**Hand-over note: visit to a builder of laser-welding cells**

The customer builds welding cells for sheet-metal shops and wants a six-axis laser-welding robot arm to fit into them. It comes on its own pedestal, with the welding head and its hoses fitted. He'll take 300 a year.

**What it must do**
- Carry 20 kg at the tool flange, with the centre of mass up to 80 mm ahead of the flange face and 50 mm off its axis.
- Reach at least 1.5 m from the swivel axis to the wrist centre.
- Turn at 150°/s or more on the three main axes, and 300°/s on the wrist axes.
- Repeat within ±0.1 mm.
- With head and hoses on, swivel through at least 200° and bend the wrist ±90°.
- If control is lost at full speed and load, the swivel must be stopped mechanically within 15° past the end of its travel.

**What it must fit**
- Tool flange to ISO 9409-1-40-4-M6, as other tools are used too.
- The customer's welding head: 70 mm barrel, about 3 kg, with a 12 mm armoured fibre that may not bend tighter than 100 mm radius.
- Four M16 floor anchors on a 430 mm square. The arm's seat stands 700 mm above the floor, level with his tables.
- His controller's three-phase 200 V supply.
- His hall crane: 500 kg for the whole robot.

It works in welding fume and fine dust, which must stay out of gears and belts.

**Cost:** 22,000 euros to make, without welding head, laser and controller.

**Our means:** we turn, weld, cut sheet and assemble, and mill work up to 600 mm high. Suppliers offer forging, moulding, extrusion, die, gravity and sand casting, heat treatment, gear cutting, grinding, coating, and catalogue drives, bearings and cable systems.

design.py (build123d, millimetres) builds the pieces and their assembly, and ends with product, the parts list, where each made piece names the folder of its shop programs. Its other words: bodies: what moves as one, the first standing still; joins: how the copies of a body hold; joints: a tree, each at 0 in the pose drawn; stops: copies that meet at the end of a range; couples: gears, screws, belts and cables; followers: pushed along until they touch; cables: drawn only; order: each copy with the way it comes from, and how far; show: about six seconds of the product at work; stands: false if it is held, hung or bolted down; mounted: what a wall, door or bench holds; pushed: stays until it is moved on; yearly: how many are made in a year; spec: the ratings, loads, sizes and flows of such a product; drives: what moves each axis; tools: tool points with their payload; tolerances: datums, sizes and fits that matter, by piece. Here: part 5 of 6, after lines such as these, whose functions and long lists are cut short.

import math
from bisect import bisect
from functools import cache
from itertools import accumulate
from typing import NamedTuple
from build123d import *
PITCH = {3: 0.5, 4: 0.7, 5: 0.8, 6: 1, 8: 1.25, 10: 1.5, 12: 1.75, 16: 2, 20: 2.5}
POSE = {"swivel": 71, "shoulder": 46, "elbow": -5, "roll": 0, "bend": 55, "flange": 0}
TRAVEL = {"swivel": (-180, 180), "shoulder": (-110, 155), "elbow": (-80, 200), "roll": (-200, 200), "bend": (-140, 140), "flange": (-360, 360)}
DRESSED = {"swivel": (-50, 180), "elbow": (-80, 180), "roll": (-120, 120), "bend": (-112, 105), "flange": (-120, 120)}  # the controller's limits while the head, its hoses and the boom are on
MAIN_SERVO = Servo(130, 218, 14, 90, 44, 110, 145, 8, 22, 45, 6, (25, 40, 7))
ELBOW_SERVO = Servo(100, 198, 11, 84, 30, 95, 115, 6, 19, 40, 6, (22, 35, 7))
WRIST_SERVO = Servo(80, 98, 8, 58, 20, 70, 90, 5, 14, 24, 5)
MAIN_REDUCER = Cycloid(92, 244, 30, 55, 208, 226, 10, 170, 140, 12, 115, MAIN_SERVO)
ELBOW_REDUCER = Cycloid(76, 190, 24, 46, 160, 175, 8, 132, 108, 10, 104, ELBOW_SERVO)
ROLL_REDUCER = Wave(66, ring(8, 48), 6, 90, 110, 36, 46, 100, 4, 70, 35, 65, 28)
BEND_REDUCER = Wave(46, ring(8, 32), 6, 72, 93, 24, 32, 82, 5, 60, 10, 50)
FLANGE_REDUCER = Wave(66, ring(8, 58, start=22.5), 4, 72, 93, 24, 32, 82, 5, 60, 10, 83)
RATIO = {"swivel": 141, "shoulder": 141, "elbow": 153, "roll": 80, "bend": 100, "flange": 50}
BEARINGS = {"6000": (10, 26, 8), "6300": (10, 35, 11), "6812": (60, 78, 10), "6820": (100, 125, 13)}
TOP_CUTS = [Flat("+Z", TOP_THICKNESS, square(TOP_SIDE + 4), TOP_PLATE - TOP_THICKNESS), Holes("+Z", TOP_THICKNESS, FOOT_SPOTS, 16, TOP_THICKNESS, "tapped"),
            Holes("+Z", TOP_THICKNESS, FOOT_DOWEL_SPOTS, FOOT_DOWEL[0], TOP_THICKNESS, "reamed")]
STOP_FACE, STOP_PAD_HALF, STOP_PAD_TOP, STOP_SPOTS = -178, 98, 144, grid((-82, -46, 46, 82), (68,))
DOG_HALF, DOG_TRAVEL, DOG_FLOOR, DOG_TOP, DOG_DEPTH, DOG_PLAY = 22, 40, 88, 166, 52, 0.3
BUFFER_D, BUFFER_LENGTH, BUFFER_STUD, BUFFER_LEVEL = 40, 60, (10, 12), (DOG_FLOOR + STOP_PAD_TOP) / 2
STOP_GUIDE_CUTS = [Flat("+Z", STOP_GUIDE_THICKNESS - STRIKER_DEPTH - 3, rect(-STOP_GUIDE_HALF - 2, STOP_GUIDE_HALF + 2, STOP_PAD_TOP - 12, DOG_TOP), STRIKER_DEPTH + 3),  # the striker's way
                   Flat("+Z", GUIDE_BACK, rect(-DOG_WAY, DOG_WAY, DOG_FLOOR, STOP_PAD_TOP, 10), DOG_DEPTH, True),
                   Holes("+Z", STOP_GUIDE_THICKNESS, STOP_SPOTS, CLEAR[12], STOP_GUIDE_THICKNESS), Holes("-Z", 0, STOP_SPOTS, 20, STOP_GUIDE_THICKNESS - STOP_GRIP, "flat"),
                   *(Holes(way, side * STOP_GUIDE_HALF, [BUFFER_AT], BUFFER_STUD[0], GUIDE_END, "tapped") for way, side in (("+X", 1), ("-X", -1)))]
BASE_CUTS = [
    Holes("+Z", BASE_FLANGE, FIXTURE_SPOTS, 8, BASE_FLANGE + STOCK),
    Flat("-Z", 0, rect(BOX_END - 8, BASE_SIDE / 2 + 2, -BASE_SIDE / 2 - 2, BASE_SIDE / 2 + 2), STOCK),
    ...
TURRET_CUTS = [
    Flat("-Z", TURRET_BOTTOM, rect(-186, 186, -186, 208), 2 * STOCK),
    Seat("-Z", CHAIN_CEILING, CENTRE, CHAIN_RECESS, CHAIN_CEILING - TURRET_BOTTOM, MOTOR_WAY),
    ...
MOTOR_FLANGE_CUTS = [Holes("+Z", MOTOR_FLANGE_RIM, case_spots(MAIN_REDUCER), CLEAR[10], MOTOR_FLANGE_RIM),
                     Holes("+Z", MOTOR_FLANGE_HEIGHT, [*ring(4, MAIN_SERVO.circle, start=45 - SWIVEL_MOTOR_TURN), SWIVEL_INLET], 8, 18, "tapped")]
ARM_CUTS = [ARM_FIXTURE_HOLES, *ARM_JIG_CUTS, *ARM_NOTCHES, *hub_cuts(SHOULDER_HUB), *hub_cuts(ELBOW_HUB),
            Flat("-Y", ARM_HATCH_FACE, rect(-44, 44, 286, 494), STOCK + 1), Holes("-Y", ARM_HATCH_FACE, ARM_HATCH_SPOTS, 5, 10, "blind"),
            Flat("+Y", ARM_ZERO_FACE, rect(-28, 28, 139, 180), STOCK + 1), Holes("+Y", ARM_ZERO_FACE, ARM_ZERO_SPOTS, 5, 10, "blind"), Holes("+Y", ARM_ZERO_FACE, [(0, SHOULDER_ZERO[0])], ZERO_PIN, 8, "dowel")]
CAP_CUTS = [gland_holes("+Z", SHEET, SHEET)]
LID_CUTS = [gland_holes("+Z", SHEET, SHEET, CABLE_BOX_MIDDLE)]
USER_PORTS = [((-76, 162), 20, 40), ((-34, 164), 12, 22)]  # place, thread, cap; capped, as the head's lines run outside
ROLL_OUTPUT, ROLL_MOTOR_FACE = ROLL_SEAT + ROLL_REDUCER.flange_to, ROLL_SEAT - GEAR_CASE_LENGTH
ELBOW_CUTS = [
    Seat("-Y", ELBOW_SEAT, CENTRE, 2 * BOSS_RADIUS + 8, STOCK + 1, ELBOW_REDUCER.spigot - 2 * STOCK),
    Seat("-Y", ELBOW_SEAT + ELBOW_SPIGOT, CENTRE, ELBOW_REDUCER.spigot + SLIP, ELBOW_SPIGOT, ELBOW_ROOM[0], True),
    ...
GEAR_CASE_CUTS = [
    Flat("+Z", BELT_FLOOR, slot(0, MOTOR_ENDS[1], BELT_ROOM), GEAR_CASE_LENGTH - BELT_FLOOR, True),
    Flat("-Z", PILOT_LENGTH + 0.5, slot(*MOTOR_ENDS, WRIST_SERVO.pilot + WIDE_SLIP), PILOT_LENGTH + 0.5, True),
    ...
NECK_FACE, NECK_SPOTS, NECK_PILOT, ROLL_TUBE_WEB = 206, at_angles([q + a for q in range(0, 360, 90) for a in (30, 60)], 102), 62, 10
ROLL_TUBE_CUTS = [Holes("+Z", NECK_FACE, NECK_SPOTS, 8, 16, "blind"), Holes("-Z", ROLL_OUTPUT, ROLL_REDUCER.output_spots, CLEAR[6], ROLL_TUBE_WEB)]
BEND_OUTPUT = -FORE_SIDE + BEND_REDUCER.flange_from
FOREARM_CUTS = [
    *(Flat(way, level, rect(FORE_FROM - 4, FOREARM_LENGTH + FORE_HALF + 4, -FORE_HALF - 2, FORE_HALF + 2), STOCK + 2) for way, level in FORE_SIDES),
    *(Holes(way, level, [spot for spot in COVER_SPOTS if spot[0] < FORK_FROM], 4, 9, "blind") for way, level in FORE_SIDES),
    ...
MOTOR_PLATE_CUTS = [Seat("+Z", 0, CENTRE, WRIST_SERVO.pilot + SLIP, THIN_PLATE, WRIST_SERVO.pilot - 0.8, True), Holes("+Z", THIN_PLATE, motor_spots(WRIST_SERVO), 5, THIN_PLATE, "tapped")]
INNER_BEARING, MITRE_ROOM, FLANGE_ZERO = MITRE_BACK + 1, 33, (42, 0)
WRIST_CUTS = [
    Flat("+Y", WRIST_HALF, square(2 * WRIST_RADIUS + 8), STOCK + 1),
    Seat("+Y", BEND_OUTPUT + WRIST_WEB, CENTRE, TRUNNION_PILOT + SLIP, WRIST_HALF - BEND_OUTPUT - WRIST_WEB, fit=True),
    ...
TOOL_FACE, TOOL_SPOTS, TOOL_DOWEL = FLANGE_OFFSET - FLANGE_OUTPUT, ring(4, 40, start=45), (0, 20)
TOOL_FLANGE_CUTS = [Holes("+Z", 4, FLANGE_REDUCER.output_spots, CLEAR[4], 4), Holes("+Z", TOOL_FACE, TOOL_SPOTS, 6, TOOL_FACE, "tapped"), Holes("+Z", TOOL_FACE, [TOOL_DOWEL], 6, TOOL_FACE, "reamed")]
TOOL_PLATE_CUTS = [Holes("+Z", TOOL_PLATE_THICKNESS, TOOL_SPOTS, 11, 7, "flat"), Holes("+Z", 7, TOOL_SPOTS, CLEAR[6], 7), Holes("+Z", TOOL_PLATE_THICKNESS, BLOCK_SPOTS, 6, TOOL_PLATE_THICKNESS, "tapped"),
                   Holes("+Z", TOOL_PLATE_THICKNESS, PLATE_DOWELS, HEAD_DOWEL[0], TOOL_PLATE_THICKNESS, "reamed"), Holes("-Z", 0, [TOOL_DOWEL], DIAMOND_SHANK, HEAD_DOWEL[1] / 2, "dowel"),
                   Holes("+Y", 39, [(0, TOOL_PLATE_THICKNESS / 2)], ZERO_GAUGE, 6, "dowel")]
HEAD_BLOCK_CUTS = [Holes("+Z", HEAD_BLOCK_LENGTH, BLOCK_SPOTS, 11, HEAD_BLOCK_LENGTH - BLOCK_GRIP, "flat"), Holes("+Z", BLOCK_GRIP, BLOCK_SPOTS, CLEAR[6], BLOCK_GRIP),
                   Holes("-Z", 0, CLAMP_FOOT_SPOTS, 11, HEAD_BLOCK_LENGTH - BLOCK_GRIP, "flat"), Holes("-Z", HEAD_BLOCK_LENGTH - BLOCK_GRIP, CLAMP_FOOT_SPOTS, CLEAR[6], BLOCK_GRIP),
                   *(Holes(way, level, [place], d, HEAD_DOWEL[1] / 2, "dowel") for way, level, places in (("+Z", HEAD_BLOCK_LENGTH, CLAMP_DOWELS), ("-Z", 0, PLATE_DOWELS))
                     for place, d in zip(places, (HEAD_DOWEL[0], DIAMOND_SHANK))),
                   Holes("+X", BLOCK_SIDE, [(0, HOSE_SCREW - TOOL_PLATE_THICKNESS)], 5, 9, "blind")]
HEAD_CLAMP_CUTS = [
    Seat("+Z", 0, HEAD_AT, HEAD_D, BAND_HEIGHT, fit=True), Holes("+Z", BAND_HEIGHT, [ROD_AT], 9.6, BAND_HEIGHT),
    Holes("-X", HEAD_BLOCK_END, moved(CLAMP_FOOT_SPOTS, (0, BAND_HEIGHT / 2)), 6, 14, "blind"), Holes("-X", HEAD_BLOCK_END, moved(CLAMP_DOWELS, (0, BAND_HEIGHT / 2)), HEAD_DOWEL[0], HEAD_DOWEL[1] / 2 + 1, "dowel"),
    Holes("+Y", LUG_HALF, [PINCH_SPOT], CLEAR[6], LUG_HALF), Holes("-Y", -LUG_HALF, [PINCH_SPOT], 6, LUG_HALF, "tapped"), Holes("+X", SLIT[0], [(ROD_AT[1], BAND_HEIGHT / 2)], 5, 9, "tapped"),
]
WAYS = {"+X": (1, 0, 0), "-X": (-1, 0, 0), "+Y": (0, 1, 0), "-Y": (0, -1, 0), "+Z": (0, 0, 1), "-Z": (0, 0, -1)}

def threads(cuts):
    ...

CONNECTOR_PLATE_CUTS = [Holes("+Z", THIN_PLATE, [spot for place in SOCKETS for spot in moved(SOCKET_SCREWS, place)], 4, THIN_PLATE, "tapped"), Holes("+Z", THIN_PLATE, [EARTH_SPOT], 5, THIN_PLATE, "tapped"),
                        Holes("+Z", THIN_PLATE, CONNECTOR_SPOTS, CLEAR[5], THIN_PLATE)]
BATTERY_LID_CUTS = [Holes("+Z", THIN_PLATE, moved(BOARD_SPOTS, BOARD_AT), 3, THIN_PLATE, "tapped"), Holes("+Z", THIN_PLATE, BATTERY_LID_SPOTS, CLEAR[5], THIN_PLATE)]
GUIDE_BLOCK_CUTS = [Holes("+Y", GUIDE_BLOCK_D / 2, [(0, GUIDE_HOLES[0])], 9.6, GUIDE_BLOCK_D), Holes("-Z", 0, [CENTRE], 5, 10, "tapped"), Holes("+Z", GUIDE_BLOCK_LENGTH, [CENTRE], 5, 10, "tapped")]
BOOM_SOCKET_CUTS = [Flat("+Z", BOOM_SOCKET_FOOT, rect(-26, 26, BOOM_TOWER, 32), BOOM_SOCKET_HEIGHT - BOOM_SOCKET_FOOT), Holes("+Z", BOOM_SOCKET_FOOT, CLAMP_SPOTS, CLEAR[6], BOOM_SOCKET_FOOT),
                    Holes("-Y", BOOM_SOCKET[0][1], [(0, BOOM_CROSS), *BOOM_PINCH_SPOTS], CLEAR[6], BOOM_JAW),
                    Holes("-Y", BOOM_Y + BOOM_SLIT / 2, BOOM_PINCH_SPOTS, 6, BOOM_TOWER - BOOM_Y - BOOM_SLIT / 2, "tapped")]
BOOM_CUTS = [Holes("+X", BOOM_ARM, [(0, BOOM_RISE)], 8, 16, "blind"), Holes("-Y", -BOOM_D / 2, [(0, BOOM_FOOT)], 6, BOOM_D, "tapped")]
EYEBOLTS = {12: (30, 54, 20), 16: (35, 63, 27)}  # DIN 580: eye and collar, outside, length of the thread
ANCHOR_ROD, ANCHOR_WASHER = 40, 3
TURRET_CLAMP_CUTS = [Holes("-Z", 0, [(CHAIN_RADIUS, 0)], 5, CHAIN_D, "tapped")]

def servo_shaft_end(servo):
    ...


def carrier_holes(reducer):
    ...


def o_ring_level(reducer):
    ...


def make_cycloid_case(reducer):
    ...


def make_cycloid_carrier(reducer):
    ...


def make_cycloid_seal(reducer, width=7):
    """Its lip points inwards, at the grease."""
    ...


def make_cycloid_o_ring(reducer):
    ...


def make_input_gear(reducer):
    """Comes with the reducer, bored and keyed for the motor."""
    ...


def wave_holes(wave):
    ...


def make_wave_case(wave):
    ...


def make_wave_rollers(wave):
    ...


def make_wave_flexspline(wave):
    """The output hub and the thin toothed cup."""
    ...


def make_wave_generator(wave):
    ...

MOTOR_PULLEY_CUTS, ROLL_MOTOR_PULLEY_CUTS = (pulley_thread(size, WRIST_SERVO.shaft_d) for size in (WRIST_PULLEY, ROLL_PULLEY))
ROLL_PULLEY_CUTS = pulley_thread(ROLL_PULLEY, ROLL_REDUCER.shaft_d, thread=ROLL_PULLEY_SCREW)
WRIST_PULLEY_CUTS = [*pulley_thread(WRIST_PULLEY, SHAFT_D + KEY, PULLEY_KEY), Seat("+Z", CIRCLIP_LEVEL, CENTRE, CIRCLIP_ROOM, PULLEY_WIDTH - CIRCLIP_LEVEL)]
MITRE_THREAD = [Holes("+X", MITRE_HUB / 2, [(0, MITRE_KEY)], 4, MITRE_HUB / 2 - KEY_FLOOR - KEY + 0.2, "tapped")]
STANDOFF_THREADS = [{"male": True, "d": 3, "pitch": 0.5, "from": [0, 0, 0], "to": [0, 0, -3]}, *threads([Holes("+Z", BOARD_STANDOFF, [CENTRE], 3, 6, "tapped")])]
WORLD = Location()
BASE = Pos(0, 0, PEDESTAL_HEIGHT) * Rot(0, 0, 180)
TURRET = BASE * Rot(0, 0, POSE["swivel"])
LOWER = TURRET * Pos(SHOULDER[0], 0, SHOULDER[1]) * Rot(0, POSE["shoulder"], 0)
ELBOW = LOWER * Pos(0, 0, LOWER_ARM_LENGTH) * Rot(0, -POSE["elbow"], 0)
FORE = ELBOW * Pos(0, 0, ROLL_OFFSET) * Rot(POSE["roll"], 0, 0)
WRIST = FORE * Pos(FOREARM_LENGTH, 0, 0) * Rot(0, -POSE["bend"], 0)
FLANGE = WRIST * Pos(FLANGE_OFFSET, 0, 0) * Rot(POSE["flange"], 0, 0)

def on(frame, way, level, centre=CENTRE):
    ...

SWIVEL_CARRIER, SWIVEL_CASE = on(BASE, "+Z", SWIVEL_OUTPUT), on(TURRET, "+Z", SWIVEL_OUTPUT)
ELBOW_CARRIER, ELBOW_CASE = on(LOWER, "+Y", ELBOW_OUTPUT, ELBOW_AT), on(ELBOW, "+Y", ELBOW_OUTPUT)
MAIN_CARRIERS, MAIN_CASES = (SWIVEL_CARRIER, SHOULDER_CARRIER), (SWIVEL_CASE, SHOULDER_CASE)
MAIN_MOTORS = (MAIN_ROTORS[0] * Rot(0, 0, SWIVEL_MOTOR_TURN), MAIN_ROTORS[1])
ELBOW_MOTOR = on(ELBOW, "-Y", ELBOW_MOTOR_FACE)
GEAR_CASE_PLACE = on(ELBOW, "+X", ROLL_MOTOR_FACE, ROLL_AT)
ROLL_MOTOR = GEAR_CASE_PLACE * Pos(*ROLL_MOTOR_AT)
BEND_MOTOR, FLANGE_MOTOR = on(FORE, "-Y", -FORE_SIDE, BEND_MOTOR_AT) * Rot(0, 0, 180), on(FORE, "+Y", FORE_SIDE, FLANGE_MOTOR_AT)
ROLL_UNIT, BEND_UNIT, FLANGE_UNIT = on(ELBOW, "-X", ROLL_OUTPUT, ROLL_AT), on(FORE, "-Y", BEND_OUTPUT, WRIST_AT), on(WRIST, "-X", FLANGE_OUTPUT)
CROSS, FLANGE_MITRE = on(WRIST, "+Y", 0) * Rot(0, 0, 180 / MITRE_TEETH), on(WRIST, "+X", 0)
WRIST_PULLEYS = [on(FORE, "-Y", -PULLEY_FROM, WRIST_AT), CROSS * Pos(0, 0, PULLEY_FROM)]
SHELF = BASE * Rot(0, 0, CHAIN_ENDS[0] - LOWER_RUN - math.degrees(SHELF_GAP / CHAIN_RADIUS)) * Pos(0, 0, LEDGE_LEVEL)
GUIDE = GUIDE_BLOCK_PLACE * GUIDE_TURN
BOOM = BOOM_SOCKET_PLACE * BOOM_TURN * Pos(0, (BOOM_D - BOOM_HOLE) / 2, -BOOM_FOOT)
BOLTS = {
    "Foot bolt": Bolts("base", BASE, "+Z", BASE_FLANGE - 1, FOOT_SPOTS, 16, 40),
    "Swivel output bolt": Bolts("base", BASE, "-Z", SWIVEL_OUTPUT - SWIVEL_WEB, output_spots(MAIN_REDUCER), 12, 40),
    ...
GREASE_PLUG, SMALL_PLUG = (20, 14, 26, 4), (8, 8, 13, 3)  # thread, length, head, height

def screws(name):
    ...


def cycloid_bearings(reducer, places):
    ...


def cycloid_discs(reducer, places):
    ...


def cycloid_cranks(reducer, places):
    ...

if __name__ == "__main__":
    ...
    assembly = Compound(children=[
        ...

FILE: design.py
        *[place * Pos(0, 0, 4) * make_cycloid_seal(MAIN_REDUCER) for place in MAIN_CASES],  # Main reducer seal
        *[place * Pos(0, 0, o_ring_level(MAIN_REDUCER)) * make_cycloid_o_ring(MAIN_REDUCER) for place in MAIN_CASES],  # Main reducer O-ring
        *[place * make_cycloid_carrier(MAIN_REDUCER) for place in MAIN_CARRIERS],  # Main reducer carrier
        *[place * make_input_gear(MAIN_REDUCER) for place in MAIN_CASES],  # Main input gear
        *cycloid_bearings(MAIN_REDUCER, MAIN_CASES),  # Main reducer bearing
        *cycloid_discs(MAIN_REDUCER, MAIN_CARRIERS),  # Main reducer disc
        *cycloid_cranks(MAIN_REDUCER, MAIN_CARRIERS),  # Main reducer crank
        ELBOW_CASE * make_cycloid_case(ELBOW_REDUCER),  # Elbow reducer case-1
        ELBOW_CASE * Pos(0, 0, 4) * make_cycloid_seal(ELBOW_REDUCER),  # Elbow reducer seal-1
        ELBOW_CASE * Pos(0, 0, o_ring_level(ELBOW_REDUCER)) * make_cycloid_o_ring(ELBOW_REDUCER),  # Elbow reducer O-ring-1
        ELBOW_CARRIER * make_cycloid_carrier(ELBOW_REDUCER),  # Elbow reducer carrier-1
        ELBOW_CASE * make_input_gear(ELBOW_REDUCER),  # Elbow input gear-1
        *cycloid_bearings(ELBOW_REDUCER, [ELBOW_CASE]),  # Elbow reducer bearing
        *cycloid_discs(ELBOW_REDUCER, [ELBOW_CARRIER]),  # Elbow reducer disc
        *cycloid_cranks(ELBOW_REDUCER, [ELBOW_CARRIER]),  # Elbow reducer crank

        ROLL_UNIT * Rot(0, 0, 22.5) * make_wave_case(ROLL_REDUCER),  # Roll reducer case-1
        ROLL_UNIT * make_wave_rollers(ROLL_REDUCER),  # Roll reducer rollers-1
        on(FORE, "-X", ROLL_OUTPUT) * make_wave_flexspline(ROLL_REDUCER),  # Roll flexspline-1
        ROLL_UNIT * make_wave_generator(ROLL_REDUCER),  # Roll wave generator-1
        BEND_UNIT * make_wave_case(BEND_REDUCER),  # Bend reducer case-1
        BEND_UNIT * make_wave_rollers(BEND_REDUCER),  # Bend reducer rollers-1
        on(WRIST, "-Y", BEND_OUTPUT) * make_wave_flexspline(BEND_REDUCER),  # Bend flexspline-1
        BEND_UNIT * make_wave_generator(BEND_REDUCER),  # Bend wave generator-1
        FLANGE_UNIT * make_wave_case(FLANGE_REDUCER),  # Flange reducer case-1
        FLANGE_UNIT * make_wave_rollers(FLANGE_REDUCER),  # Flange reducer rollers-1
        on(FLANGE, "-X", -TOOL_FACE) * make_wave_flexspline(FLANGE_REDUCER),  # Flange flexspline-1
        FLANGE_UNIT * make_wave_generator(FLANGE_REDUCER),  # Flange wave generator-1
        *screws("Foot bolt"),  # Foot bolt
        *screws("Swivel output bolt"),  # Swivel output bolt
        *screws("Trunk clamp screw"),  # Trunk clamp screw
        *screws("Stop guide screw"),  # Stop guide screw
        *screws("Bracket screw"),  # Bracket screw
        *screws("Connector plate screw"),  # Connector plate screw
        *screws("Battery lid screw"),  # Battery lid screw
        *screws("Earth screw"),  # Earth screw
        *screws("Socket screw"),  # Socket screw
        *screws("Board screw"),  # Board screw
        *screws("Swivel case bolt"),  # Swivel case bolt
        *screws("Swivel motor screw"),  # Swivel motor screw
        *screws("Swivel gear screw"),  # Swivel gear screw
        *screws("Shoulder case bolt"),  # Shoulder case bolt
        *screws("Shoulder motor screw"),  # Shoulder motor screw
        *screws("Shoulder gear screw"),  # Shoulder gear screw
        *screws("Junction cover screw"),  # Junction cover screw
        *screws("Turret earth screw"),  # Turret earth screw
        *screws("Conduit clip screw"),  # Conduit clip screw
        *screws("Turret clamp screw"),  # Turret clamp screw
        *screws("Striker screw"),  # Striker screw
        *screws("Turret gland screw"),  # Turret gland screw
        *screws("Turret holder screw"),  # Turret holder screw
        *screws("Reel screw"),  # Reel screw
        *screws("Shoulder output bolt"),  # Shoulder output bolt
        *screws("Elbow output bolt"),  # Elbow output bolt
        *screws("Shoulder cap screw"),  # Shoulder cap screw
        *screws("Elbow cap screw"),  # Elbow cap screw
        *screws("Hatch screw"),  # Hatch screw
        *screws("Zero plate screw"),  # Zero plate screw
        *screws("Shoulder gland screw"),  # Shoulder gland screw
        *screws("Elbow gland screw"),  # Elbow gland screw
        *screws("Harness clip screw"),  # Harness clip screw
        *screws("Arm earth screw"),  # Arm earth screw
        *screws("Elbow case bolt"),  # Elbow case bolt
        *screws("Elbow motor screw"),  # Elbow motor screw
        *screws("Elbow gear screw"),  # Elbow gear screw
        *screws("Motor cover screw"),  # Motor cover screw
        *screws("Rear cover screw"),  # Rear cover screw
        *screws("Gear case screw"),  # Gear case screw
        *screws("Roll reducer screw"),  # Roll reducer screw
        *screws("Roll motor screw"),  # Roll motor screw
        *screws("Case clip screw"),  # Case clip screw
        *screws("Seal cap screw"),  # Seal cap screw
        *screws("Lid screw"),  # Lid screw
        *screws("Lid gland screw"),  # Lid gland screw
        *screws("Elbow earth screw"),  # Elbow earth screw
        *screws("Conduit clamp screw"),  # Conduit clamp screw
        *screws("Fibre holder screw"),  # Fibre holder screw
        *screws("Boom socket screw"),  # Boom socket screw
        *screws("Boom pinch screw"),  # Boom pinch screw
        *screws("Boom cross screw"),  # Boom cross screw
        *screws("Balancer screw"),  # Balancer screw
        *screws("Roll tube screw"),  # Roll tube screw
        *screws("Neck bolt"),  # Neck bolt
        *screws("Bend reducer screw"),  # Bend reducer screw
        *screws("Bend motor screw"),  # Bend motor screw
        *screws("Flange motor screw"),  # Flange motor screw
        *screws("Bend plate screw"),  # Bend plate screw
        *screws("Flange plate screw"),  # Flange plate screw
        *screws("Forearm clip screw"),  # Forearm clip screw
        *screws("Right cover screw"),  # Right cover screw
        *screws("Left cover screw"),  # Left cover screw
        *screws("Roll motor set screw"),  # Roll motor set screw
        *screws("Roll pulley set screw"),  # Roll pulley set screw
        *screws("Bend motor set screw"),  # Bend motor set screw
        *screws("Flange motor set screw"),  # Flange motor set screw
        *screws("Bend pulley set screw"),  # Bend pulley set screw
        *screws("Cross pulley set screw"),  # Cross pulley set screw
        *screws("Cross mitre set screw"),  # Cross mitre set screw
        *screws("Flange mitre set screw"),  # Flange mitre set screw
        *screws("Bend output screw"),  # Bend output screw
        *screws("Trunnion screw"),  # Trunnion screw
        *screws("Flange reducer screw"),  # Flange reducer screw
        *screws("Tool flange screw"),  # Tool flange screw
        *screws("Tool plate screw"),  # Tool plate screw
        *screws("Head block screw"),  # Head block screw
        *screws("Clamp foot screw"),  # Clamp foot screw
        *screws("Hose clamp screw"),  # Hose clamp screw
        *screws("Pinch screw"),  # Pinch screw
        *screws("Rod set screw"),  # Rod set screw
        *screws("Block set screw"),  # Block set screw
        *screws("Guide set screw"),  # Guide set screw
    ])


# ================================================================ The product
def every(piece, count=1, first=1):
    return [f"{piece}-{k}" for k in range(first, first + count)]


def one(*pieces):
    return [f"{piece}-1" for piece in pieces]


def servo_fixed(kind, k=1):
    parts = ("housing", "stator", "brake", "encoder") + ("seal",) * (kind != "Wrist")
    return [*(f"{kind} servo {part}-{k}" for part in parts), *every(f"{kind} servo bearing", 2, 2 * k - 1)]


def servo_whole(kind, k=1):
    return [*servo_fixed(kind, k), f"{kind} servo rotor-{k}"]


def cycloid_case(kind, k=1):
    return [*(f"{kind} reducer {part}-{k}" for part in ("case", "seal", "O-ring")), *every(f"{kind} reducer bearing", 2, 2 * k - 1)]


def cycloid_carrier(kind, k=1):
    return [f"{kind} reducer carrier-{k}", *every(f"{kind} reducer disc", 2, 2 * k - 1), *every(f"{kind} reducer crank", 3, 3 * k - 2)]


def cycloid_whole(kind, k=1):
    return [*cycloid_case(kind, k), *cycloid_carrier(kind, k), f"{kind} input gear-{k}"]


def wave_case(kind):
    return one(f"{kind} reducer case", f"{kind} reducer rollers")


def wave_whole(kind):
    return [*wave_case(kind), *one(f"{kind} flexspline", f"{kind} wave generator")]


def rings(bearing, k=1):
    return [f"{bearing} bearing {ring} ring-{k}" for ring in ("inner", "outer")]


def spot(frame, x=0, y=0, z=0):
    return [round(v, 3) for v in (frame * Pos(x, y, z)).position]


def heading(frame, way):
    return [round(v, 6) for v in (frame * Pos(*Vector(WAYS.get(way, way)).normalized())).position - frame.position]


def shift(frame, *by):
    return [round(v, 3) for v in (frame * Pos(*by)).position - frame.position]


def put(copies, frame=None, way="+Z", travel=0):
    copies = [copies] if isinstance(copies, str) else copies
    return {"put": copies, "from": heading(frame, way), "travel": travel} if frame else {"put": copies}


def fasten(name):
    group = BOLTS[name]
    return put(every(name, len(group.spots)), group.frame, group.way, group.length + 2)


def group(name, *steps):
    return {"group": name, "steps": list(steps)}


def hinge(name, parent, child, frame, way):
    joint = {"name": name, "type": "hinge", "on": parent, "moves": child, "at": spot(frame), "axis": heading(frame, way)}
    return joint | {word: [end - POSE[name] for end in ends[name]] for word, ends in (("range", TRAVEL), ("dressed", DRESSED)) if name in ends}


GREY, BASE_GREY, DARK, BLACK, ANODISED = "#b4b7b5 paint", "#5a6065 paint", "#3a4044 paint", "#1c1d21 paint", "#22242a anodised"
# Lower arm, elbow housing, forearm and wrist body are A356-T6: solution-treated at 540 C, quenched in hot water and aged at 155 C to 70 HB or more, before they are machined
IRON, CAST_ALUMINIUM, ALUMINIUM, MILD_STEEL = "ductile iron", "aluminium A356", "aluminium 6061-T6", "mild steel S235"
MADE = {
    "Pedestal foot": (MILD_STEEL, DARK), "Pedestal column": (MILD_STEEL, DARK), "Pedestal neck": (MILD_STEEL, DARK), "Pedestal top": (MILD_STEEL, DARK, TOP_CUTS),
    "Lower gusset": (MILD_STEEL, DARK), "Upper gusset": (MILD_STEEL, DARK),
    "Base": (IRON, BASE_GREY, BASE_CUTS), "Connector plate": (MILD_STEEL, "zinc steel", CONNECTOR_PLATE_CUTS), "Battery lid": (MILD_STEEL, "zinc steel", BATTERY_LID_CUTS), "Backup board": ("FR4", "green plastic"),
    "Stop guide": ("steel C45", "blackened steel", STOP_GUIDE_CUTS), "Stop dog": ("alloy steel 42CrMo4", "blackened steel"), "Stop striker": ("alloy steel 42CrMo4", "blackened steel"), "Chain shelf": ("acetal (POM)", "white plastic"),
    "Turret": (IRON, GREY, TURRET_CUTS), "Swivel motor flange": (ALUMINIUM, "aluminium", MOTOR_FLANGE_CUTS), "Junction cover": ("steel DC01", "#c8ccce paint"),
    "Lower arm": (CAST_ALUMINIUM, GREY, ARM_CUTS), "Shoulder cap": ("steel DC01", GREY, CAP_CUTS), "Elbow cap": ("steel DC01", GREY, CAP_CUTS), "Harness hatch": ("steel DC01", GREY), "Zero plate": ("steel DC01", GREY),
    "Shoulder bolt ring": (MILD_STEEL, "zinc steel"), "Elbow bolt ring": (MILD_STEEL, "zinc steel"), "Bend bolt ring": (MILD_STEEL, "zinc steel"),
    "Elbow housing": (CAST_ALUMINIUM, GREY, ELBOW_CUTS), "Elbow motor cover": (CAST_ALUMINIUM, GREY), "Rear cover": (CAST_ALUMINIUM, GREY), "Cable box lid": ("steel DC01", GREY, LID_CUTS),
    "Roll gear case": (ALUMINIUM, "aluminium", GEAR_CASE_CUTS), "Cable guide": (ALUMINIUM, "aluminium"), "Roll tube guard": (ALUMINIUM, "aluminium"),
    "Roll tube": ("aluminium 7075-T6", "aluminium", ROLL_TUBE_CUTS), "Roll seal cap": (ALUMINIUM, GREY),
    "Forearm": (CAST_ALUMINIUM, GREY, FOREARM_CUTS), "Motor plate": (MILD_STEEL, "zinc steel", MOTOR_PLATE_CUTS), "Belt cover": (CAST_ALUMINIUM, GREY),
    "Wrist body": (CAST_ALUMINIUM, GREY, WRIST_CUTS), "Wrist trunnion": ("steel C45", "blackened steel"), "Cross shaft": ("alloy steel 42CrMo4", "steel"), "Bearing spacer": ("steel C45", "steel"),
    "Tool flange": ("alloy steel 42CrMo4", "nickel", TOOL_FLANGE_CUTS), "Tool plate": (ALUMINIUM, ANODISED, TOOL_PLATE_CUTS), "Head block": (ALUMINIUM, ANODISED, HEAD_BLOCK_CUTS),
    "Head clamp": (ALUMINIUM, "aluminium", HEAD_CLAMP_CUTS), "Guide rod": ("alloy steel 42CrMo4", "nickel"), "Guide block": (ALUMINIUM, "aluminium", GUIDE_BLOCK_CUTS),
    "Conduit clamp": (ALUMINIUM, ANODISED), "Boom socket": (ALUMINIUM, ANODISED, BOOM_SOCKET_CUTS), "Boom": ("stainless steel 304", "stainless steel", BOOM_CUTS),
}


def made(name, material, finish, cuts=()):
    return {"folder": name.lower().replace(" ", "_"), "material": material, "finish": finish, **({"threads": threads(cuts)} if threads(cuts) else {})}


def bought(name, material, finish, grams, **more):
    return {"bought": name, "material": material, "finish": finish, "grams": round(grams, 1), **more}


def male(d, length):
    return [{"male": True, "d": d, "pitch": PITCH[d], "from": [0, 0, 0], "to": [0, 0, -length]}]


def servo_parts(kind, servo, name, grams):
    shares = {"housing": ("aluminium", BLACK, 0.27), "stator": ("copper", "copper", 0.33), "rotor": ("steel", "steel", 0.2), "bearing": ("steel", "chrome", 0.012), "brake": ("steel", "blackened steel", 0.172), "encoder": ("FR4", "green plastic", 0.004)}
    if servo.seal:
        shares["seal"] = ("rubber FKM", "black rubber", 0.001)
    parts = {f"{kind} servo {part}": bought(name, material, finish, share * grams) for part, (material, finish, share) in shares.items()}
    parts[f"{kind} servo rotor"]["threads"] = threads(servo_shaft_end(servo))
    return parts


def cycloid_parts(kind, reducer, name, grams):
    shares = {"reducer case": ("steel", "blackened steel", 0.3), "reducer carrier": ("steel", "steel", 0.35), "reducer disc": ("steel", "#8a8f96 steel", 0.07), "reducer crank": ("steel", "chrome", 0.03), "reducer bearing": ("steel", "chrome", 0.04),
              "reducer seal": ("rubber NBR", "black rubber", 0.003), "reducer O-ring": ("rubber NBR", "black rubber", 0.0002), "input gear": ("steel", "steel", 0.025)}
    parts = {f"{kind} {part}": bought(name, material, finish, share * grams) for part, (material, finish, share) in shares.items()}
    parts[f"{kind} reducer carrier"]["threads"] = threads(carrier_holes(reducer))
    return parts


def wave_parts(kind, wave, name, grams):
    shares = {"reducer case": ("stainless steel", 0.58), "reducer rollers": ("chrome", 0.09), "flexspline": ("stainless steel", 0.21), "wave generator": ("blackened steel", 0.12)}
    parts = {f"{kind} {part}": bought(name, "steel", finish, share * grams) for part, (finish, share) in shares.items()}
    parts[f"{kind} flexspline"]["threads"] = threads(wave_holes(wave))
    return parts


def bearing_parts(kind, number, grams):
    name = "ball bearing {}-2RS, {} x {} x {}".format(number, *BEARINGS[number])
    return {f"{kind} bearing {ring} ring": bought(name, "steel", "chrome", share * grams) for ring, share in (("inner", 0.35), ("outer", 0.65))}


CONNECTOR, WELDING_HEAD, BALANCER = "heavy-duty connector size 10B, keyed modular insert to 40 A, bulkhead housing with latched hood", "fibre laser welding head 2 kW, f 300, QBH", "spring balancer 1.5 to 3 kg"
PIECES = {
    **{name: made(name, *data) for name, data in MADE.items()},
    **servo_parts("Main", MAIN_SERVO, "AC servo motor 200 V 2 kW 9.55 Nm, up to 4000 rpm, 130 flange, FKM oil seal on the shaft, 24 V brake, absolute encoder, thermal protector", 12000),
    **servo_parts("Elbow", ELBOW_SERVO, "AC servo motor 200 V 1 kW 3.18 Nm, up to 5000 rpm, 100 flange, FKM oil seal on the shaft, 24 V brake, absolute encoder, thermal protector", 5800),
    **servo_parts("Wrist", WRIST_SERVO, "flat AC servo motor 200 V 400 W 1.27 Nm, up to 6500 rpm, 80 flange, shaft seal, 24 V brake, absolute encoder, thermal protector", 1900),
    **cycloid_parts("Main", MAIN_REDUCER, "cycloidal reducer size 110, 141:1, with main bearings and input gear", 17900),
    **cycloid_parts("Elbow", ELBOW_REDUCER, "cycloidal reducer size 40, 153:1, with main bearings and input gear", 9600),
    **wave_parts("Roll", ROLL_REDUCER, "strain wave reducer size 25, 80:1, sealed, hollow shaft on two bearings, crossed rollers", 1900),
    **wave_parts("Bend", BEND_REDUCER, "strain wave reducer size 20, 100:1, input shaft with keyseat and circlip groove, crossed rollers", 1000),
    **wave_parts("Flange", FLANGE_REDUCER, "strain wave reducer size 20, 50:1, long input shaft with keyseat, crossed rollers", 1050),
    **bearing_parts("Roll", "6820", 310), **bearing_parts("Cheek", "6812", 105), **bearing_parts("Cross", "6000", 19), **bearing_parts("Input", "6300", 53),
    "Roll seal": bought("shaft seal 120 x 135 x 8", "rubber NBR", "black rubber", 25),
    "Cross seal": bought("shaft seal 14 x 26 x 6", "rubber NBR", "black rubber", 4),
    "Elbow motor seal": bought("rubber seal, cut from 3 mm sheet to the elbow motor's outline", "rubber NBR", "black rubber", 14),
    "Lead seal": bought("slit rubber plug 22, for leads of 8 and 5", "rubber NBR", "black rubber", 2.6),
    "Motor pulley": bought("timing pulley HTD 5M, 24 teeth, bore 14 with keyway", "aluminium", "aluminium", 30, threads=threads(MOTOR_PULLEY_CUTS)),
    "Wrist pulley": bought("steel timing pulley HTD 5M, 24 teeth, one flange, recessed, bore 10 with keyway", "steel", "blackened steel", 88, threads=threads(WRIST_PULLEY_CUTS)),
    "Roll motor pulley": bought("timing pulley HTD 5M, 32 teeth, one flange, bore 14 with keyway", "aluminium", "aluminium", 58, threads=threads(ROLL_MOTOR_PULLEY_CUTS)),
    "Roll pulley": bought("steel timing pulley HTD 5M, 32 teeth, bore 35 with keyway", "steel", "blackened steel", 94, threads=threads(ROLL_PULLEY_CUTS)),
    "Roll belt": bought("toothed belt HTD 270-5M-9", "rubber CR", "black rubber", 10),
    "Key": bought("parallel key DIN 6885 A 3 x 3 x 10", "steel", "steel", 0.7), "Circlip": bought("circlip DIN 471 10 x 1", "spring steel", "blackened steel", 0.4, flexible=True),
    "Motor washer": {"bought": "ISO7089 M4", "finish": "blackened steel"}, "Lead clip": bought("rubber-lined P-clip 16 for an M5 screw", "stainless steel", "black plastic", 11),
    "Bend belt": bought("toothed belt HTD 870-5M-9", "rubber CR", "black rubber", 30), "Flange belt": bought("toothed belt HTD 620-5M-9", "rubber CR", "black rubber", 22),
    "Mitre gear": bought("hardened mitre gear, module 1.5, 20 teeth, bore 10 with keyway", "steel", "blackened steel", 55, threads=threads(MITRE_THREAD)),
    "Socket": bought(CONNECTOR, "aluminium", "zinc steel", 190), "Plug hood": bought(CONNECTOR, "aluminium", "aluminium", 260),
    "Standoff": bought("hexagon standoff M3 x 8, male and female", "brass", "brass", 2, threads=STANDOFF_THREADS),
    "Eyebolt": bought("eyebolt DIN 580 M12", "steel", "brass", 170, threads=male(12, EYEBOLTS[12][2])), "Lifting eye": bought("eyebolt DIN 580 M16", "steel", "zinc steel", 280, threads=male(16, EYEBOLTS[16][2])),
    "Grease plug": bought("screw plug M20 with sealing ring", "steel", "zinc steel", 48, threads=male(*GREASE_PLUG[:2])),
    "Small plug": bought("screw plug M8 with sealing ring", "steel", "zinc steel", 6, threads=male(*SMALL_PLUG[:2])),
    "Large port cap": bought("blanking cap M20 with sealing ring", "PA6", "black plastic", 40, threads=male(USER_PORTS[0][1], 10)),
    "Small port cap": bought("blanking cap M12 with sealing ring", "brass", "dark grey plastic", 25, threads=male(USER_PORTS[1][1], 10)),
    "Anchor rod": bought("anchor rod M16, bonded into the floor", "steel", "zinc steel", 62, threads=[{"male": True, "d": 16, "pitch": PITCH[16], "from": [0, 0, 0], "to": [0, 0, ANCHOR_ROD]}]),
    "Anchor washer": {"bought": "ISO7089 M16", "finish": "blackened steel"}, "Anchor nut": {"bought": "ISO4032 M16", "finish": "blackened steel"},
    "Trunk clamp": bought("end bracket of a round energy chain 34, strain relief 4 x 12, for one M5 screw", "PA6", "black plastic", 14),
    "Turret trunk clamp": bought("end bracket of a round energy chain 34, strain relief 4 x 12, with an M5 insert", "PA6", "black plastic", 18, threads=threads(TURRET_CLAMP_CUTS)),
    "Harness gland": bought("split flange gland with strain relief, cable 22, hole 44", "PA6", "black plastic", 40),
    "Harness clip": bought("rubber-lined P-clip 22 for an M5 screw", "stainless steel", "black plastic", 14), "Fibre holder": bought("gliding cable holder 14 with snap lid, for one M6 screw", "PA6", "black plastic", 8),
    "Stop buffer": bought("co-polyester crash buffer 40 x 60 with M10 stud, for one stop of 1050 J in 32 mm, 45 kN", "TPE", "black rubber", 95, threads=male(*BUFFER_STUD)),
    "Tie bracket": bought("angle bracket 50 x 22 x 16 x 2", "steel", "zinc steel", 28),
    "Conduit clip": bought("P-clip 30 for an M5 screw", "stainless steel", "black plastic", 20), "Earth lug": bought("ring terminal M5 for 2.5 mm2, with toothed washer", "copper", "zinc steel", 2),
    "Plate washer": bought("heavy washer DIN 7349, 5.3 x 15 x 2", "steel", "zinc steel", 2), "Hose clamp": bought("twin hose clamp 7 and 7, for one M5 screw", "aluminium", ANODISED, 11),
    **{name: bought("hardened and ground diamond locating pin, small head 6 g6 x 8, shank 8 p6 x 8", "steel", "steel", 4.3) for name in ("Tool dowel", "Diamond pin")},
    **{name: bought(f"hardened and ground {head} locating pin, small head 11.96 h6 x 24, shank 12 p6 x 16", "steel", "steel", grams) for name, head, grams in (("Foot dowel", "round", 35), ("Foot diamond pin", "diamond", 27))},
    "Block dowel": {"bought": "ISO2338 6x16"}, "Head centring screw": bought(WELDING_HEAD, "stainless steel", "stainless steel", 2),
    "Head barrel": bought(WELDING_HEAD, "aluminium", BLACK, 1000), "Head focus ring": bought(WELDING_HEAD, "aluminium", "aluminium", 120), "Head collimator": bought(WELDING_HEAD, "aluminium", BLACK, 600),
    "Head nozzle": bought(WELDING_HEAD, "copper", BLACK, 350), "Head fibre socket": bought(WELDING_HEAD, "stainless steel", "stainless steel", 650), "Head lens": bought(WELDING_HEAD, "glass", "clear", 22),
    "Wire guide": bought("filler wire guide tube with liner socket", "brass", BLACK, 220),
    "Fibre reel": bought("spring reel 6 N with 2 m of cord, for one M6 screw", "PA6", "black plastic", 110),
    "Balancer": bought(BALANCER, "aluminium", "#f2a812 paint", 1300), "Balancer eye": bought(BALANCER, "steel", "zinc steel", 50), "Balancer hub": bought(BALANCER, "steel", "zinc steel", 40),
    **{name: {"bought": f"{bolts.standard} M{bolts.size}x{bolts.length}", "finish": "blackened steel"} for name, bolts in BOLTS.items()},
}

BODIES = {
    "base": [*one("Pedestal foot", "Pedestal column", "Pedestal neck", "Pedestal top", "Base", "Connector plate", "Earth lug", "Battery lid", "Backup board", "Grease plug", "Trunk clamp", "Stop guide", "Tie bracket"), *(copy for part in ("rod", "washer", "nut") for copy in every(f"Anchor {part}", 4)),
             *every("Lower gusset", 8), *every("Upper gusset", 8), *every("Socket", 2), *every("Plug hood", 2),
             *every("Standoff", 4), *one("Foot dowel", "Foot diamond pin"), *every("Stop buffer", 2), *cycloid_carrier("Main", 1)],
    "stop dog": one("Stop dog"), "chain shelf": one("Chain shelf"),
    "turret": ["Earth lug-2", "Fibre holder-3", *every("Small plug", 3, 2), *one("Turret", "Turret trunk clamp", "Stop striker", "Fibre reel", "Swivel motor flange", "Junction cover", "Eyebolt", "Harness gland", "Conduit clip"),
               *cycloid_case("Main", 1), *cycloid_case("Main", 2), *servo_fixed("Main", 1), *servo_fixed("Main", 2)],
    "lower arm": [*one("Lower arm", "Shoulder cap", "Elbow cap", "Harness hatch", "Zero plate", "Shoulder bolt ring", "Elbow bolt ring", "Harness clip"), "Earth lug-3", *every("Harness gland", 2, 2),
                  *every("Grease plug", 2, 2), *cycloid_carrier("Main", 2), *cycloid_carrier("Elbow")],
    "elbow housing": ["Small plug-5", "Small plug-7", *every("Motor washer", 4), *one("Lead clip", "Roll belt"), "Earth lug-4", "Harness gland-4", *every("Fibre holder", 2),
                      *one("Elbow housing", "Elbow motor cover", "Elbow motor seal", "Lead seal", "Rear cover", "Cable box lid", "Lifting eye", "Roll tube guard", "Large port cap", "Small port cap", "Roll gear case", "Cable guide", "Roll bearing outer ring", "Roll seal cap", "Roll seal", "Boom socket", "Boom",
                           "Balancer", "Balancer eye"), *every("Balancer hub", 2), *every("Conduit clamp", 2), *cycloid_case("Elbow"), *servo_fixed("Elbow"), *servo_fixed("Wrist", 1), *wave_case("Roll")],
    "forearm": [*one("Forearm", "Roll tube", "Roll flexspline", "Roll bearing inner ring", "Cheek bearing outer ring", "Bend belt", "Flange belt"), *every("Motor plate", 2), *every("Plate washer", 8), *every("Belt cover", 2),
                "Lead clip-2", *servo_fixed("Wrist", 2), *servo_fixed("Wrist", 3), *wave_case("Bend")],
    "wrist": [*one("Wrist body", "Small plug", "Wrist trunnion", "Bend flexspline", "Cheek bearing inner ring", "Input bearing outer ring", "Bend bolt ring", "Cross seal"), "Small plug-6",
              *every("Cross bearing outer ring", 2), *wave_case("Flange")],
    "flange": [*one("Tool flange", "Flange flexspline", "Tool dowel", "Tool plate", "Head block", "Hose clamp", "Head clamp", "Head barrel", "Head focus ring", "Head collimator", "Head nozzle", "Head fibre socket", "Guide rod", "Guide block", "Wire guide"),
               *every("Head lens", 2), *every("Head centring screw", 3), *every("Block dowel", 2), *every("Diamond pin", 2)],
    "swivel rotor": ["Main servo rotor-1", "Main input gear-1"], "shoulder rotor": ["Main servo rotor-2", "Main input gear-2"], "elbow rotor": one("Elbow servo rotor", "Elbow input gear"),
    "roll input": one("Roll wave generator", "Roll pulley"), "roll rotor": one("Wrist servo rotor", "Roll motor pulley"),
    "bend input": one("Bend wave generator", "Wrist pulley", "Key", "Circlip"), "bend rotor": ["Wrist servo rotor-2", "Motor pulley-1"],
    "flange input": [*one("Flange wave generator", "Input bearing inner ring"), "Mitre gear-2", "Key-4"],
    "cross shaft": [*one("Cross shaft", "Bearing spacer", "Mitre gear"), *every("Cross bearing inner ring", 2), "Wrist pulley-2", *every("Key", 2, 2), "Circlip-2"], "flange rotor": ["Wrist servo rotor-3", "Motor pulley-2"],
}
for name, bolts in BOLTS.items():
    BODIES[bolts.body] += every(name, len(bolts.spots))

JOINS = [
    ["Pedestal column-1", "Pedestal foot-1", "weld"], ["Pedestal neck-1", "Pedestal top-1", "weld"],  # MIG fillets
    ["Pedestal neck-1", "Pedestal column-1", "weld"],  # a V seam through the wall, laid in turn on opposite sides
    *([gusset, other, "weld"] for piece, others in (("Lower gusset", one("Pedestal column", "Pedestal foot")), ("Upper gusset", one("Pedestal neck", "Pedestal top"))) for gusset in every(piece, 8) for other in others),
    *([f"{a}-1", f"{b}-1", "press"] for a, b in (("Cable guide", "Roll gear case"), ("Roll bearing inner ring", "Roll tube"), ("Roll seal", "Roll seal cap"),
                                                 ("Cheek bearing inner ring", "Wrist trunnion"), ("Cross seal", "Wrist trunnion"), ("Tool dowel", "Tool plate"), ("Foot dowel", "Pedestal top"), ("Foot diamond pin", "Pedestal top"), ("Lead seal", "Elbow motor cover"))),
    *([copy, seat, "press"] for piece, count, seat in (("Cross bearing outer ring", 2, "Wrist trunnion-1"), ("Block dowel", 2, "Head block-1"), ("Diamond pin", 2, "Head block-1")) for copy in every(piece, count)),
    ["Head clamp-1", "Head barrel-1", "clamp"], ["Boom socket-1", "Boom-1", "clamp"],
    ["Roll tube guard-1", "Roll reducer case-1", "glue"],  # retaining compound
    ["Elbow motor seal-1", "Elbow motor cover-1", "glue"],  # contact adhesive
]

# "range" is an axis's own travel, and "dressed" what the controller allows it with this head, its hoses and the boom. The swivel has a hard stop too; the other axes are limited by the controller's safety monitor
JOINTS = [
    hinge("swivel", "base", "turret", SWIVEL_CASE * Pos(0, 0, 46), "+Z"), hinge("shoulder", "turret", "lower arm", LOWER, "+Y"), hinge("elbow", "lower arm", "elbow housing", ELBOW, "-Y"),
    hinge("roll", "elbow housing", "forearm", FORE, "+X"), hinge("bend", "forearm", "wrist", WRIST, "-Y"), hinge("flange", "wrist", "flange", FLANGE, "+X"),
    hinge("swivel rotor", "turret", "swivel rotor", MAIN_MOTORS[0], "-Z"), hinge("shoulder rotor", "turret", "shoulder rotor", MAIN_MOTORS[1], "-Z"), hinge("elbow rotor", "elbow housing", "elbow rotor", ELBOW_MOTOR, "+Z"),
    hinge("roll input", "elbow housing", "roll input", GEAR_CASE_PLACE, "+Z"), hinge("roll rotor", "elbow housing", "roll rotor", ROLL_MOTOR, "+Z"),
    hinge("bend input", "forearm", "bend input", WRIST_PULLEYS[0], "+Z"), hinge("bend rotor", "forearm", "bend rotor", BEND_MOTOR, "+Z"),
    hinge("flange input", "wrist", "flange input", FLANGE_MITRE * Pos(0, 0, INNER_BEARING), "+Z"), hinge("cross shaft", "wrist", "cross shaft", CROSS * Pos(0, 0, INNER_BEARING), "+Z"),
    hinge("flange rotor", "forearm", "flange rotor", FLANGE_MOTOR, "+Z"),
    {"name": "stop dog", "type": "slide", "on": "base", "moves": "stop dog", "at": spot(BASE, 0, STOP_FACE - DOG_DEPTH / 2, BUFFER_LEVEL), "axis": heading(BASE, "+X"), "range": [-DOG_TRAVEL, DOG_TRAVEL]},
    hinge("chain shelf", "base", "chain shelf", SHELF, "+Z") | {"lifts_off": True},
]

COUPLES = [
    {"follows": "swivel rotor", "drive": "swivel", "ratio": -RATIO["swivel"], "between": ["Main input gear-1", "Main reducer crank-1"], "unit": True},
    {"follows": "shoulder rotor", "drive": "shoulder", "ratio": RATIO["shoulder"], "between": ["Main input gear-2", "Main reducer crank-4"], "unit": True},
    {"follows": "elbow rotor", "drive": "elbow", "ratio": -RATIO["elbow"], "between": one("Elbow input gear", "Elbow reducer crank"), "unit": True},
    *({"follows": f"{axis} input", "drive": axis, "ratio": -RATIO[axis], "between": one(f"{axis.title()} wave generator", f"{axis.title()} flexspline"), "unit": True} for axis in ("roll", "bend", "flange")),
    {"follows": "roll rotor", "drive": "roll input", "between": one("Roll motor pulley", "Roll pulley"), "belt": "Roll belt-1"},
    {"follows": "bend rotor", "drive": "bend input", "between": ["Motor pulley-1", "Wrist pulley-1"], "belt": "Bend belt-1"},
    {"follows": "cross shaft", "drive": "flange input", "ratio": -1, "between": ["Mitre gear-1", "Mitre gear-2"]},
    {"follows": "flange rotor", "drive": "cross shaft", "between": ["Motor pulley-2", "Wrist pulley-2"], "belt": "Flange belt-1"},
    {"follows": "chain shelf", "drive": "swivel", "ratio": 0.5, "cable": True},
]

# Motor torque x ratio x efficiency (0.8 cycloidal, 0.72 strain wave), and no more than the reducer bears
# At these speeds the motors turn at 3995, 3995, 4463, 4733, 5750 and 4375 rpm.
DRIVES = [
    {"joint": "swivel", "by": ["Main servo stator-1", "Main servo rotor-1"], "rated": 1077, "peak": 2695, "speed": 170, "brake": True},
    {"joint": "shoulder", "by": ["Main servo stator-2", "Main servo rotor-2"], "rated": 1077, "peak": 2695, "speed": 170, "brake": True},
    {"joint": "elbow", "by": one("Elbow servo stator", "Elbow servo rotor"), "rated": 389, "peak": 1029, "speed": 175, "brake": True},
    {"joint": "roll", "by": ["Wrist servo stator-1", "Wrist servo rotor-1"], "rated": 73, "peak": 178, "speed": 355, "brake": True},
    {"joint": "bend", "by": ["Wrist servo stator-2", "Wrist servo rotor-2"], "rated": 52, "peak": 107, "speed": 345, "brake": True},
    {"joint": "flange", "by": ["Wrist servo stator-3", "Wrist servo rotor-3"], "rated": 33, "peak": 73, "speed": 525, "brake": True, "with": "bend"},
]

ORDER = [
    group("pedestal head", put("Pedestal top-1"), put("Pedestal neck-1", WORLD, "-Z", 30), put(every("Upper gusset", 8), WORLD, "-Z", 220)),
    group("pedestal", put("Pedestal foot-1"), put("Pedestal column-1", WORLD, "+Z", 30), put(every("Lower gusset", 8), WORLD, "+Z", 480), put("@pedestal head", WORLD, "+Z", 30), put(one("Foot dowel", "Foot diamond pin"), WORLD, "+Z", 30)),
    put(every("Anchor rod", 4)), put("@pedestal", WORLD, "+Z", 50), put(every("Anchor washer", 4), WORLD, "+Z", 40), put(every("Anchor nut", 4), WORLD, "+Z", 40),
    group("swivel reducer", put("Swivel motor flange-1"), put(cycloid_whole("Main", 1), TURRET, "-Z", 80)),
    group("connectors", put("Connector plate-1"), *(put([f"Socket-{k}", f"Plug hood-{k}"], BASE, "-X", 30) for k in (1, 2)), fasten("Socket screw"), put("Earth lug-1", BASE, "+X", 20), fasten("Earth screw")),
    group("battery", put("Battery lid-1"), put(every("Standoff", 4), BASE, "+X", 20), put("Backup board-1", BASE, "+X", 20), fasten("Board screw")),
    group("stop", put("Stop guide-1"), *({"put": [f"Stop buffer-{k}"], "path": [shift(BASE, side * (BUFFER_STUD[1] + 2), 0, 0), shift(BASE, 0, DOG_DEPTH, 0)]} for k, side in ((1, 1), (2, -1))), put("Stop dog-1", BASE, "+Y", 60)),
    group("base", put("Base-1"), put("Trunk clamp-1", BASE, "+Z", 170), put("Trunk clamp screw-1", BASE, "+Z", 190), put("@stop", BASE, "-Y", 30), fasten("Stop guide screw"),
          put("Chain shelf-1", BASE, "+Z", 60), put("Tie bracket-1", BASE, "-Z", 20), fasten("Bracket screw")),

    # The swivel motor goes in and out from above: it lifts off its input gear, whose screw is reached through the grease plug's hole, and then passes behind the cheek
    group("swivel", put("Turret-1"), put("@swivel reducer", TURRET, "-Z", 40), fasten("Swivel case bolt"), put("Turret trunk clamp-1", TURRET, "-Z", 130), put("Turret clamp screw-1", TURRET, "+Z", 220),
          put("Stop striker-1", TURRET, "-Z", 30), fasten("Striker screw"), put("@base", BASE, "-Z", 130), fasten("Swivel output bolt"),
          {"put": servo_whole("Main", 1), "path": [shift(TURRET, 0, 0, MAIN_SERVO.shaft_length + 1), shift(TURRET, -40, 16, 0), shift(TURRET, 0, 0, 480)]},
          put(every("Swivel motor screw", 4), TURRET, "+Z", 480), put("Swivel gear screw-1", BASE, "-Z", 160), put("Grease plug-1", BASE, "-Z", 60)),
    put("@swivel", WORLD, "+Z", 40), fasten("Foot bolt"), put("@connectors", BASE, "-X", 50), fasten("Connector plate screw"), put("@battery", BASE, "-X", 50), fasten("Battery lid screw"),
    put(cycloid_whole("Main", 2), TURRET, "-Y", 160), fasten("Shoulder case bolt"), put(servo_whole("Main", 2), TURRET, "+Y", 300), fasten("Shoulder motor screw"), fasten("Shoulder gear screw"),
    put("Junction cover-1", TURRET, "+Y", 60), fasten("Junction cover screw"), put("Conduit clip-1", TURRET, "+Y", 40), fasten("Conduit clip screw"),
    put("Harness gland-1", TURRET, "-X", 50), fasten("Turret gland screw"), put("Fibre holder-3", TURRET, "-X", 40), put("Turret holder screw-1", TURRET, "-X", 50), put("Fibre reel-1", TURRET, "-X", 40), fasten("Reel screw"),
    put("Eyebolt-1", TURRET, "+Z", 40), put(every("Small plug", 2, 2), TURRET, "+Y", 240), put("Small plug-4", TURRET, "+Z", 260), put("Earth lug-2", TURRET, "+Y", 240), fasten("Turret earth screw"),
    put("Lower arm-1", LOWER, "-Y", 140), put("Shoulder bolt ring-1", LOWER, "-Y", 120), fasten("Shoulder output bolt"), put("Grease plug-2", LOWER, "-Y", 120),
    # The belt is hung over the reducer's pulley, and its pocket holds the loop open for the open end of the motor's
    group("roll reducer", put(wave_whole("Roll")), put("Roll pulley-1", ELBOW, "-X", 20), fasten("Roll pulley set screw"), {"put": ["Roll belt-1"], "in_place": "wound"}),
    group("roll motor", put(servo_whole("Wrist", 1)), put("Roll motor pulley-1", ELBOW, "+X", 25), fasten("Roll motor set screw")),
    group("roll drive", put("Roll gear case-1"), put("Cable guide-1", ELBOW, "+X", 40), put("@roll reducer", ELBOW, "+X", 90), fasten("Roll reducer screw"), put("Roll tube guard-1", ELBOW, "+X", 40),
          put("@roll motor", ELBOW, "-X", 40), put(every("Motor washer", 4), ELBOW, "-X", 100), fasten("Roll motor screw")),
    group("roll spindle", put("Roll tube-1"), put(rings("Roll"), ELBOW, "-X", 160)),
    group("seal cap", put("Roll seal cap-1"), put("Roll seal-1", ELBOW, "+X", 15)),
    group("motor cover", put("Elbow motor cover-1"), put("Elbow motor seal-1", ELBOW, "+Y", 10)),
    # The gear case is screwed fast last, where the roll tube and its nose bearing have put it
    group("elbow", put("Elbow housing-1"), put("@roll drive", ELBOW, "-X", 170), put("@roll spindle", ELBOW, "+X", 170), fasten("Roll tube screw"), fasten("Gear case screw"), put("@seal cap", ELBOW, "+X", 40), fasten("Seal cap screw"),
          put("Lead clip-1", ELBOW, "-X", 100), put("Case clip screw-1", ELBOW, "-X", 110), put("Earth lug-4", ELBOW, "+Y", 130), put("Elbow earth screw-1", ELBOW, "+Y", 140),
          put(cycloid_whole("Elbow"), ELBOW, "-Y", 140), fasten("Elbow case bolt"), put(servo_whole("Elbow"), ELBOW, "+Y", 180), fasten("Elbow motor screw"), fasten("Elbow gear screw"),
          put("@motor cover", ELBOW, "+Y", 90), fasten("Motor cover screw"), put("Rear cover-1", ELBOW, "-X", 50), fasten("Rear cover screw"), put("Cable box lid-1", ELBOW, "-Y", 20), fasten("Lid screw"),
          put("Harness gland-4", ELBOW, "-Y", 20), fasten("Lid gland screw"), put([*one("Large port cap", "Small port cap"), "Small plug-7"], ELBOW, "+Y", 30), put("Small plug-5", ELBOW, "-Z", 20), put("Lifting eye-1", ELBOW, "-X", 40)),
    put("@elbow", ELBOW, "+Y", 120), put("Elbow bolt ring-1", LOWER, "-Y", 120), fasten("Elbow output bolt"), put("Grease plug-3", LOWER, "-Y", 120),
    put(["Harness clip-1", "Earth lug-3"], LOWER, "-Y", 100), put(one("Harness clip screw", "Arm earth screw"), LOWER, "-Y", 110),
    put("Shoulder cap-1", LOWER, "-Y", 80), fasten("Shoulder cap screw"), put("Elbow cap-1", LOWER, "-Y", 100), fasten("Elbow cap screw"), put("Harness hatch-1", LOWER, "-Y", 20), fasten("Hatch screw"),
    put(every("Harness gland", 2, 2), LOWER, "-Y", 90), fasten("Shoulder gland screw"), fasten("Elbow gland screw"), put("Zero plate-1", LOWER, "+Y", 60), fasten("Zero plate screw"),
    group("cross drive", put("Wrist trunnion-1"), put(rings("Cheek"), WRIST, "-Y", 40), put(rings("Cross", 2), WRIST, "+Y", 20), put("Bearing spacer-1", WRIST, "-Y", 40), put(rings("Cross", 1), WRIST, "-Y", 20), put("Cross seal-1", WRIST, "+Y", 15),
          put("Cross shaft-1", WRIST, "+Y", 70), put("Key-3", CROSS, "+X", 20), put("Mitre gear-1", WRIST, "-Y", 30), fasten("Cross mitre set screw")),
    group("flange drive", put(wave_whole("Flange")), put(rings("Input"), WRIST, "-X", 40), put("Key-4", FLANGE_MITRE, "+X", 20), put("Mitre gear-2", WRIST, "-X", 30), fasten("Flange mitre set screw")),
    *(group(f"{axis.lower()} motor", put(f"Motor plate-{k}"), put(servo_whole("Wrist", k + 1), motor, "-Z", 40), fasten(f"{axis} motor screw"), put(f"Motor pulley-{k}", motor, "+Z", 20), fasten(f"{axis} motor set screw"))
      for k, axis, motor in ((1, "Bend", BEND_MOTOR), (2, "Flange", FLANGE_MOTOR))),
    group("forearm", put("Forearm-1"), put("Wrist body-1", FORE, "+X", 130), put(wave_whole("Bend"), FORE, "-Y", 50), fasten("Bend reducer screw"), put("Bend bolt ring-1", FORE, "+Y", 90), fasten("Bend output screw"),
          put("@cross drive", FORE, "+Y", 70), fasten("Trunnion screw"), put("@flange drive", WRIST, "+X", 70), fasten("Flange reducer screw"), put("Small plug-1", WRIST, "+Z", 20), put("Small plug-6", WRIST, "-Z", 20),
          put("Tool flange-1", FLANGE, "+X", 20), fasten("Tool flange screw"),
          put("Key-1", WRIST_PULLEYS[0], "+X", 10), put("Wrist pulley-1", FORE, "-Y", 20), put("Circlip-1", FORE, "-Y", 10), fasten("Bend pulley set screw"),
          put("Key-2", WRIST_PULLEYS[1], "+X", 10), put("Wrist pulley-2", FORE, "+Y", 20), put("Circlip-2", FORE, "+Y", 10), fasten("Cross pulley set screw"),
          put("@bend motor", FORE, "-Y", 130), put(every("Plate washer", 4), FORE, "-Y", 20), fasten("Bend plate screw"),
          put("@flange motor", FORE, "+Y", 130), put(every("Plate washer", 4, 5), FORE, "+Y", 20), fasten("Flange plate screw"),
          {"put": ["Bend belt-1"], "in_place": "wound"}, {"put": ["Flange belt-1"], "in_place": "wound"}),  # each is hooked over its motor's pulley and slid onto the open end of the wrist's, before the plate is drawn tight
    # The wrist leads are drawn through the neck as the forearm goes on, and are plugged in through the two lead windows
    put("@forearm", FORE, "+X", 30),
    *({"put": [f"Neck bolt-{k}"], "path": [[30 * v for v in heading(FORE, "+X")], [120 * v for v in heading(FORE, (0, math.copysign(1, y), math.copysign(1, z)))]]} for k, (y, z) in enumerate(NECK_SPOTS, 1)),
    put("Lead seal-1", ELBOW, "+Y", 20), put("Lead clip-2", FORE, "+Y", 30), fasten("Forearm clip screw"), put("Belt cover-1", FORE, "-Y", 40), fasten("Right cover screw"), put("Belt cover-2", FORE, "+Y", 40), fasten("Left cover screw"),
    group("tool plate", put("Tool plate-1"), put("Tool dowel-1", FLANGE, "-X", 20)),
    put("@tool plate", FLANGE, "+X", 20), fasten("Tool plate screw"),
    group("head holder", put("Head block-1"), put(one("Block dowel", "Diamond pin"), FLANGE, "-X", 20), put(["Block dowel-2", "Diamond pin-2"], FLANGE, "+X", 20), put("Head clamp-1", FLANGE, "+X", 20), fasten("Clamp foot screw")),
    put("@head holder", FLANGE, "+X", 20), fasten("Head block screw"),
    put("Hose clamp-1", FLANGE, "+Y", 20), fasten("Hose clamp screw"),
    put([*one("Head barrel", "Head focus ring", "Head collimator", "Head nozzle", "Head fibre socket"), *every("Head lens", 2), *every("Head centring screw", 3)], FLANGE, "+Z", 290), fasten("Pinch screw"),
    put("Guide rod-1", FLANGE, "-Z", 60), fasten("Rod set screw"), put("Guide block-1", FLANGE, "-Z", 40), fasten("Block set screw"), put("Wire guide-1", GUIDE, "+Z", 100), fasten("Guide set screw"),
    put(every("Conduit clamp", 2), ELBOW, "+Z", 40), fasten("Conduit clamp screw"), put(every("Fibre holder", 2), ELBOW, "+Z", 40), put(every("Fibre holder screw", 2), ELBOW, "+Z", 55),
    put("Boom socket-1", ELBOW, "+Z", 50), fasten("Boom socket screw"), put("Boom-1", BOOM, "+Z", 80), fasten("Boom pinch screw"), fasten("Boom cross screw"),
    put([*one("Balancer", "Balancer eye"), *every("Balancer hub", 2)], BOOM, "+X", 80), fasten("Balancer screw"),
]

RUBBER, PLASTIC, EARTH, YELLOW, RED, CLEAR_HOSE = "black rubber", "black plastic", "#7fb22a plastic", "#e8b816 plastic", "#d8281c plastic", "#dedcd2 plastic"


def run(d, finish, *stretches):
    """A cable through stretches of (body, frame, point, ...). At a point it heads along the arc through its two neighbours, or the way that follows the point's coordinates."""
    places = [(body, frame, at) for body, frame, *points in stretches for at in points]
    spots = [Vector(spot(frame, *at[:3])) for _, frame, at in places]
    legs = [(b - a) / (b - a).dot(b - a) for a, b in zip(spots, spots[1:])]
    ways = [heading(frame, at[3]) if at[3:] else heading(WORLD, tuple(come + go)) for (_, frame, at), come, go in zip(places, [legs[0], *legs], [*legs, legs[-1]])]
    return {"d": d, "finish": finish, "through": [[body, spot(frame, *at[:3]), way] for (body, frame, at), way in zip(places, ways)]}
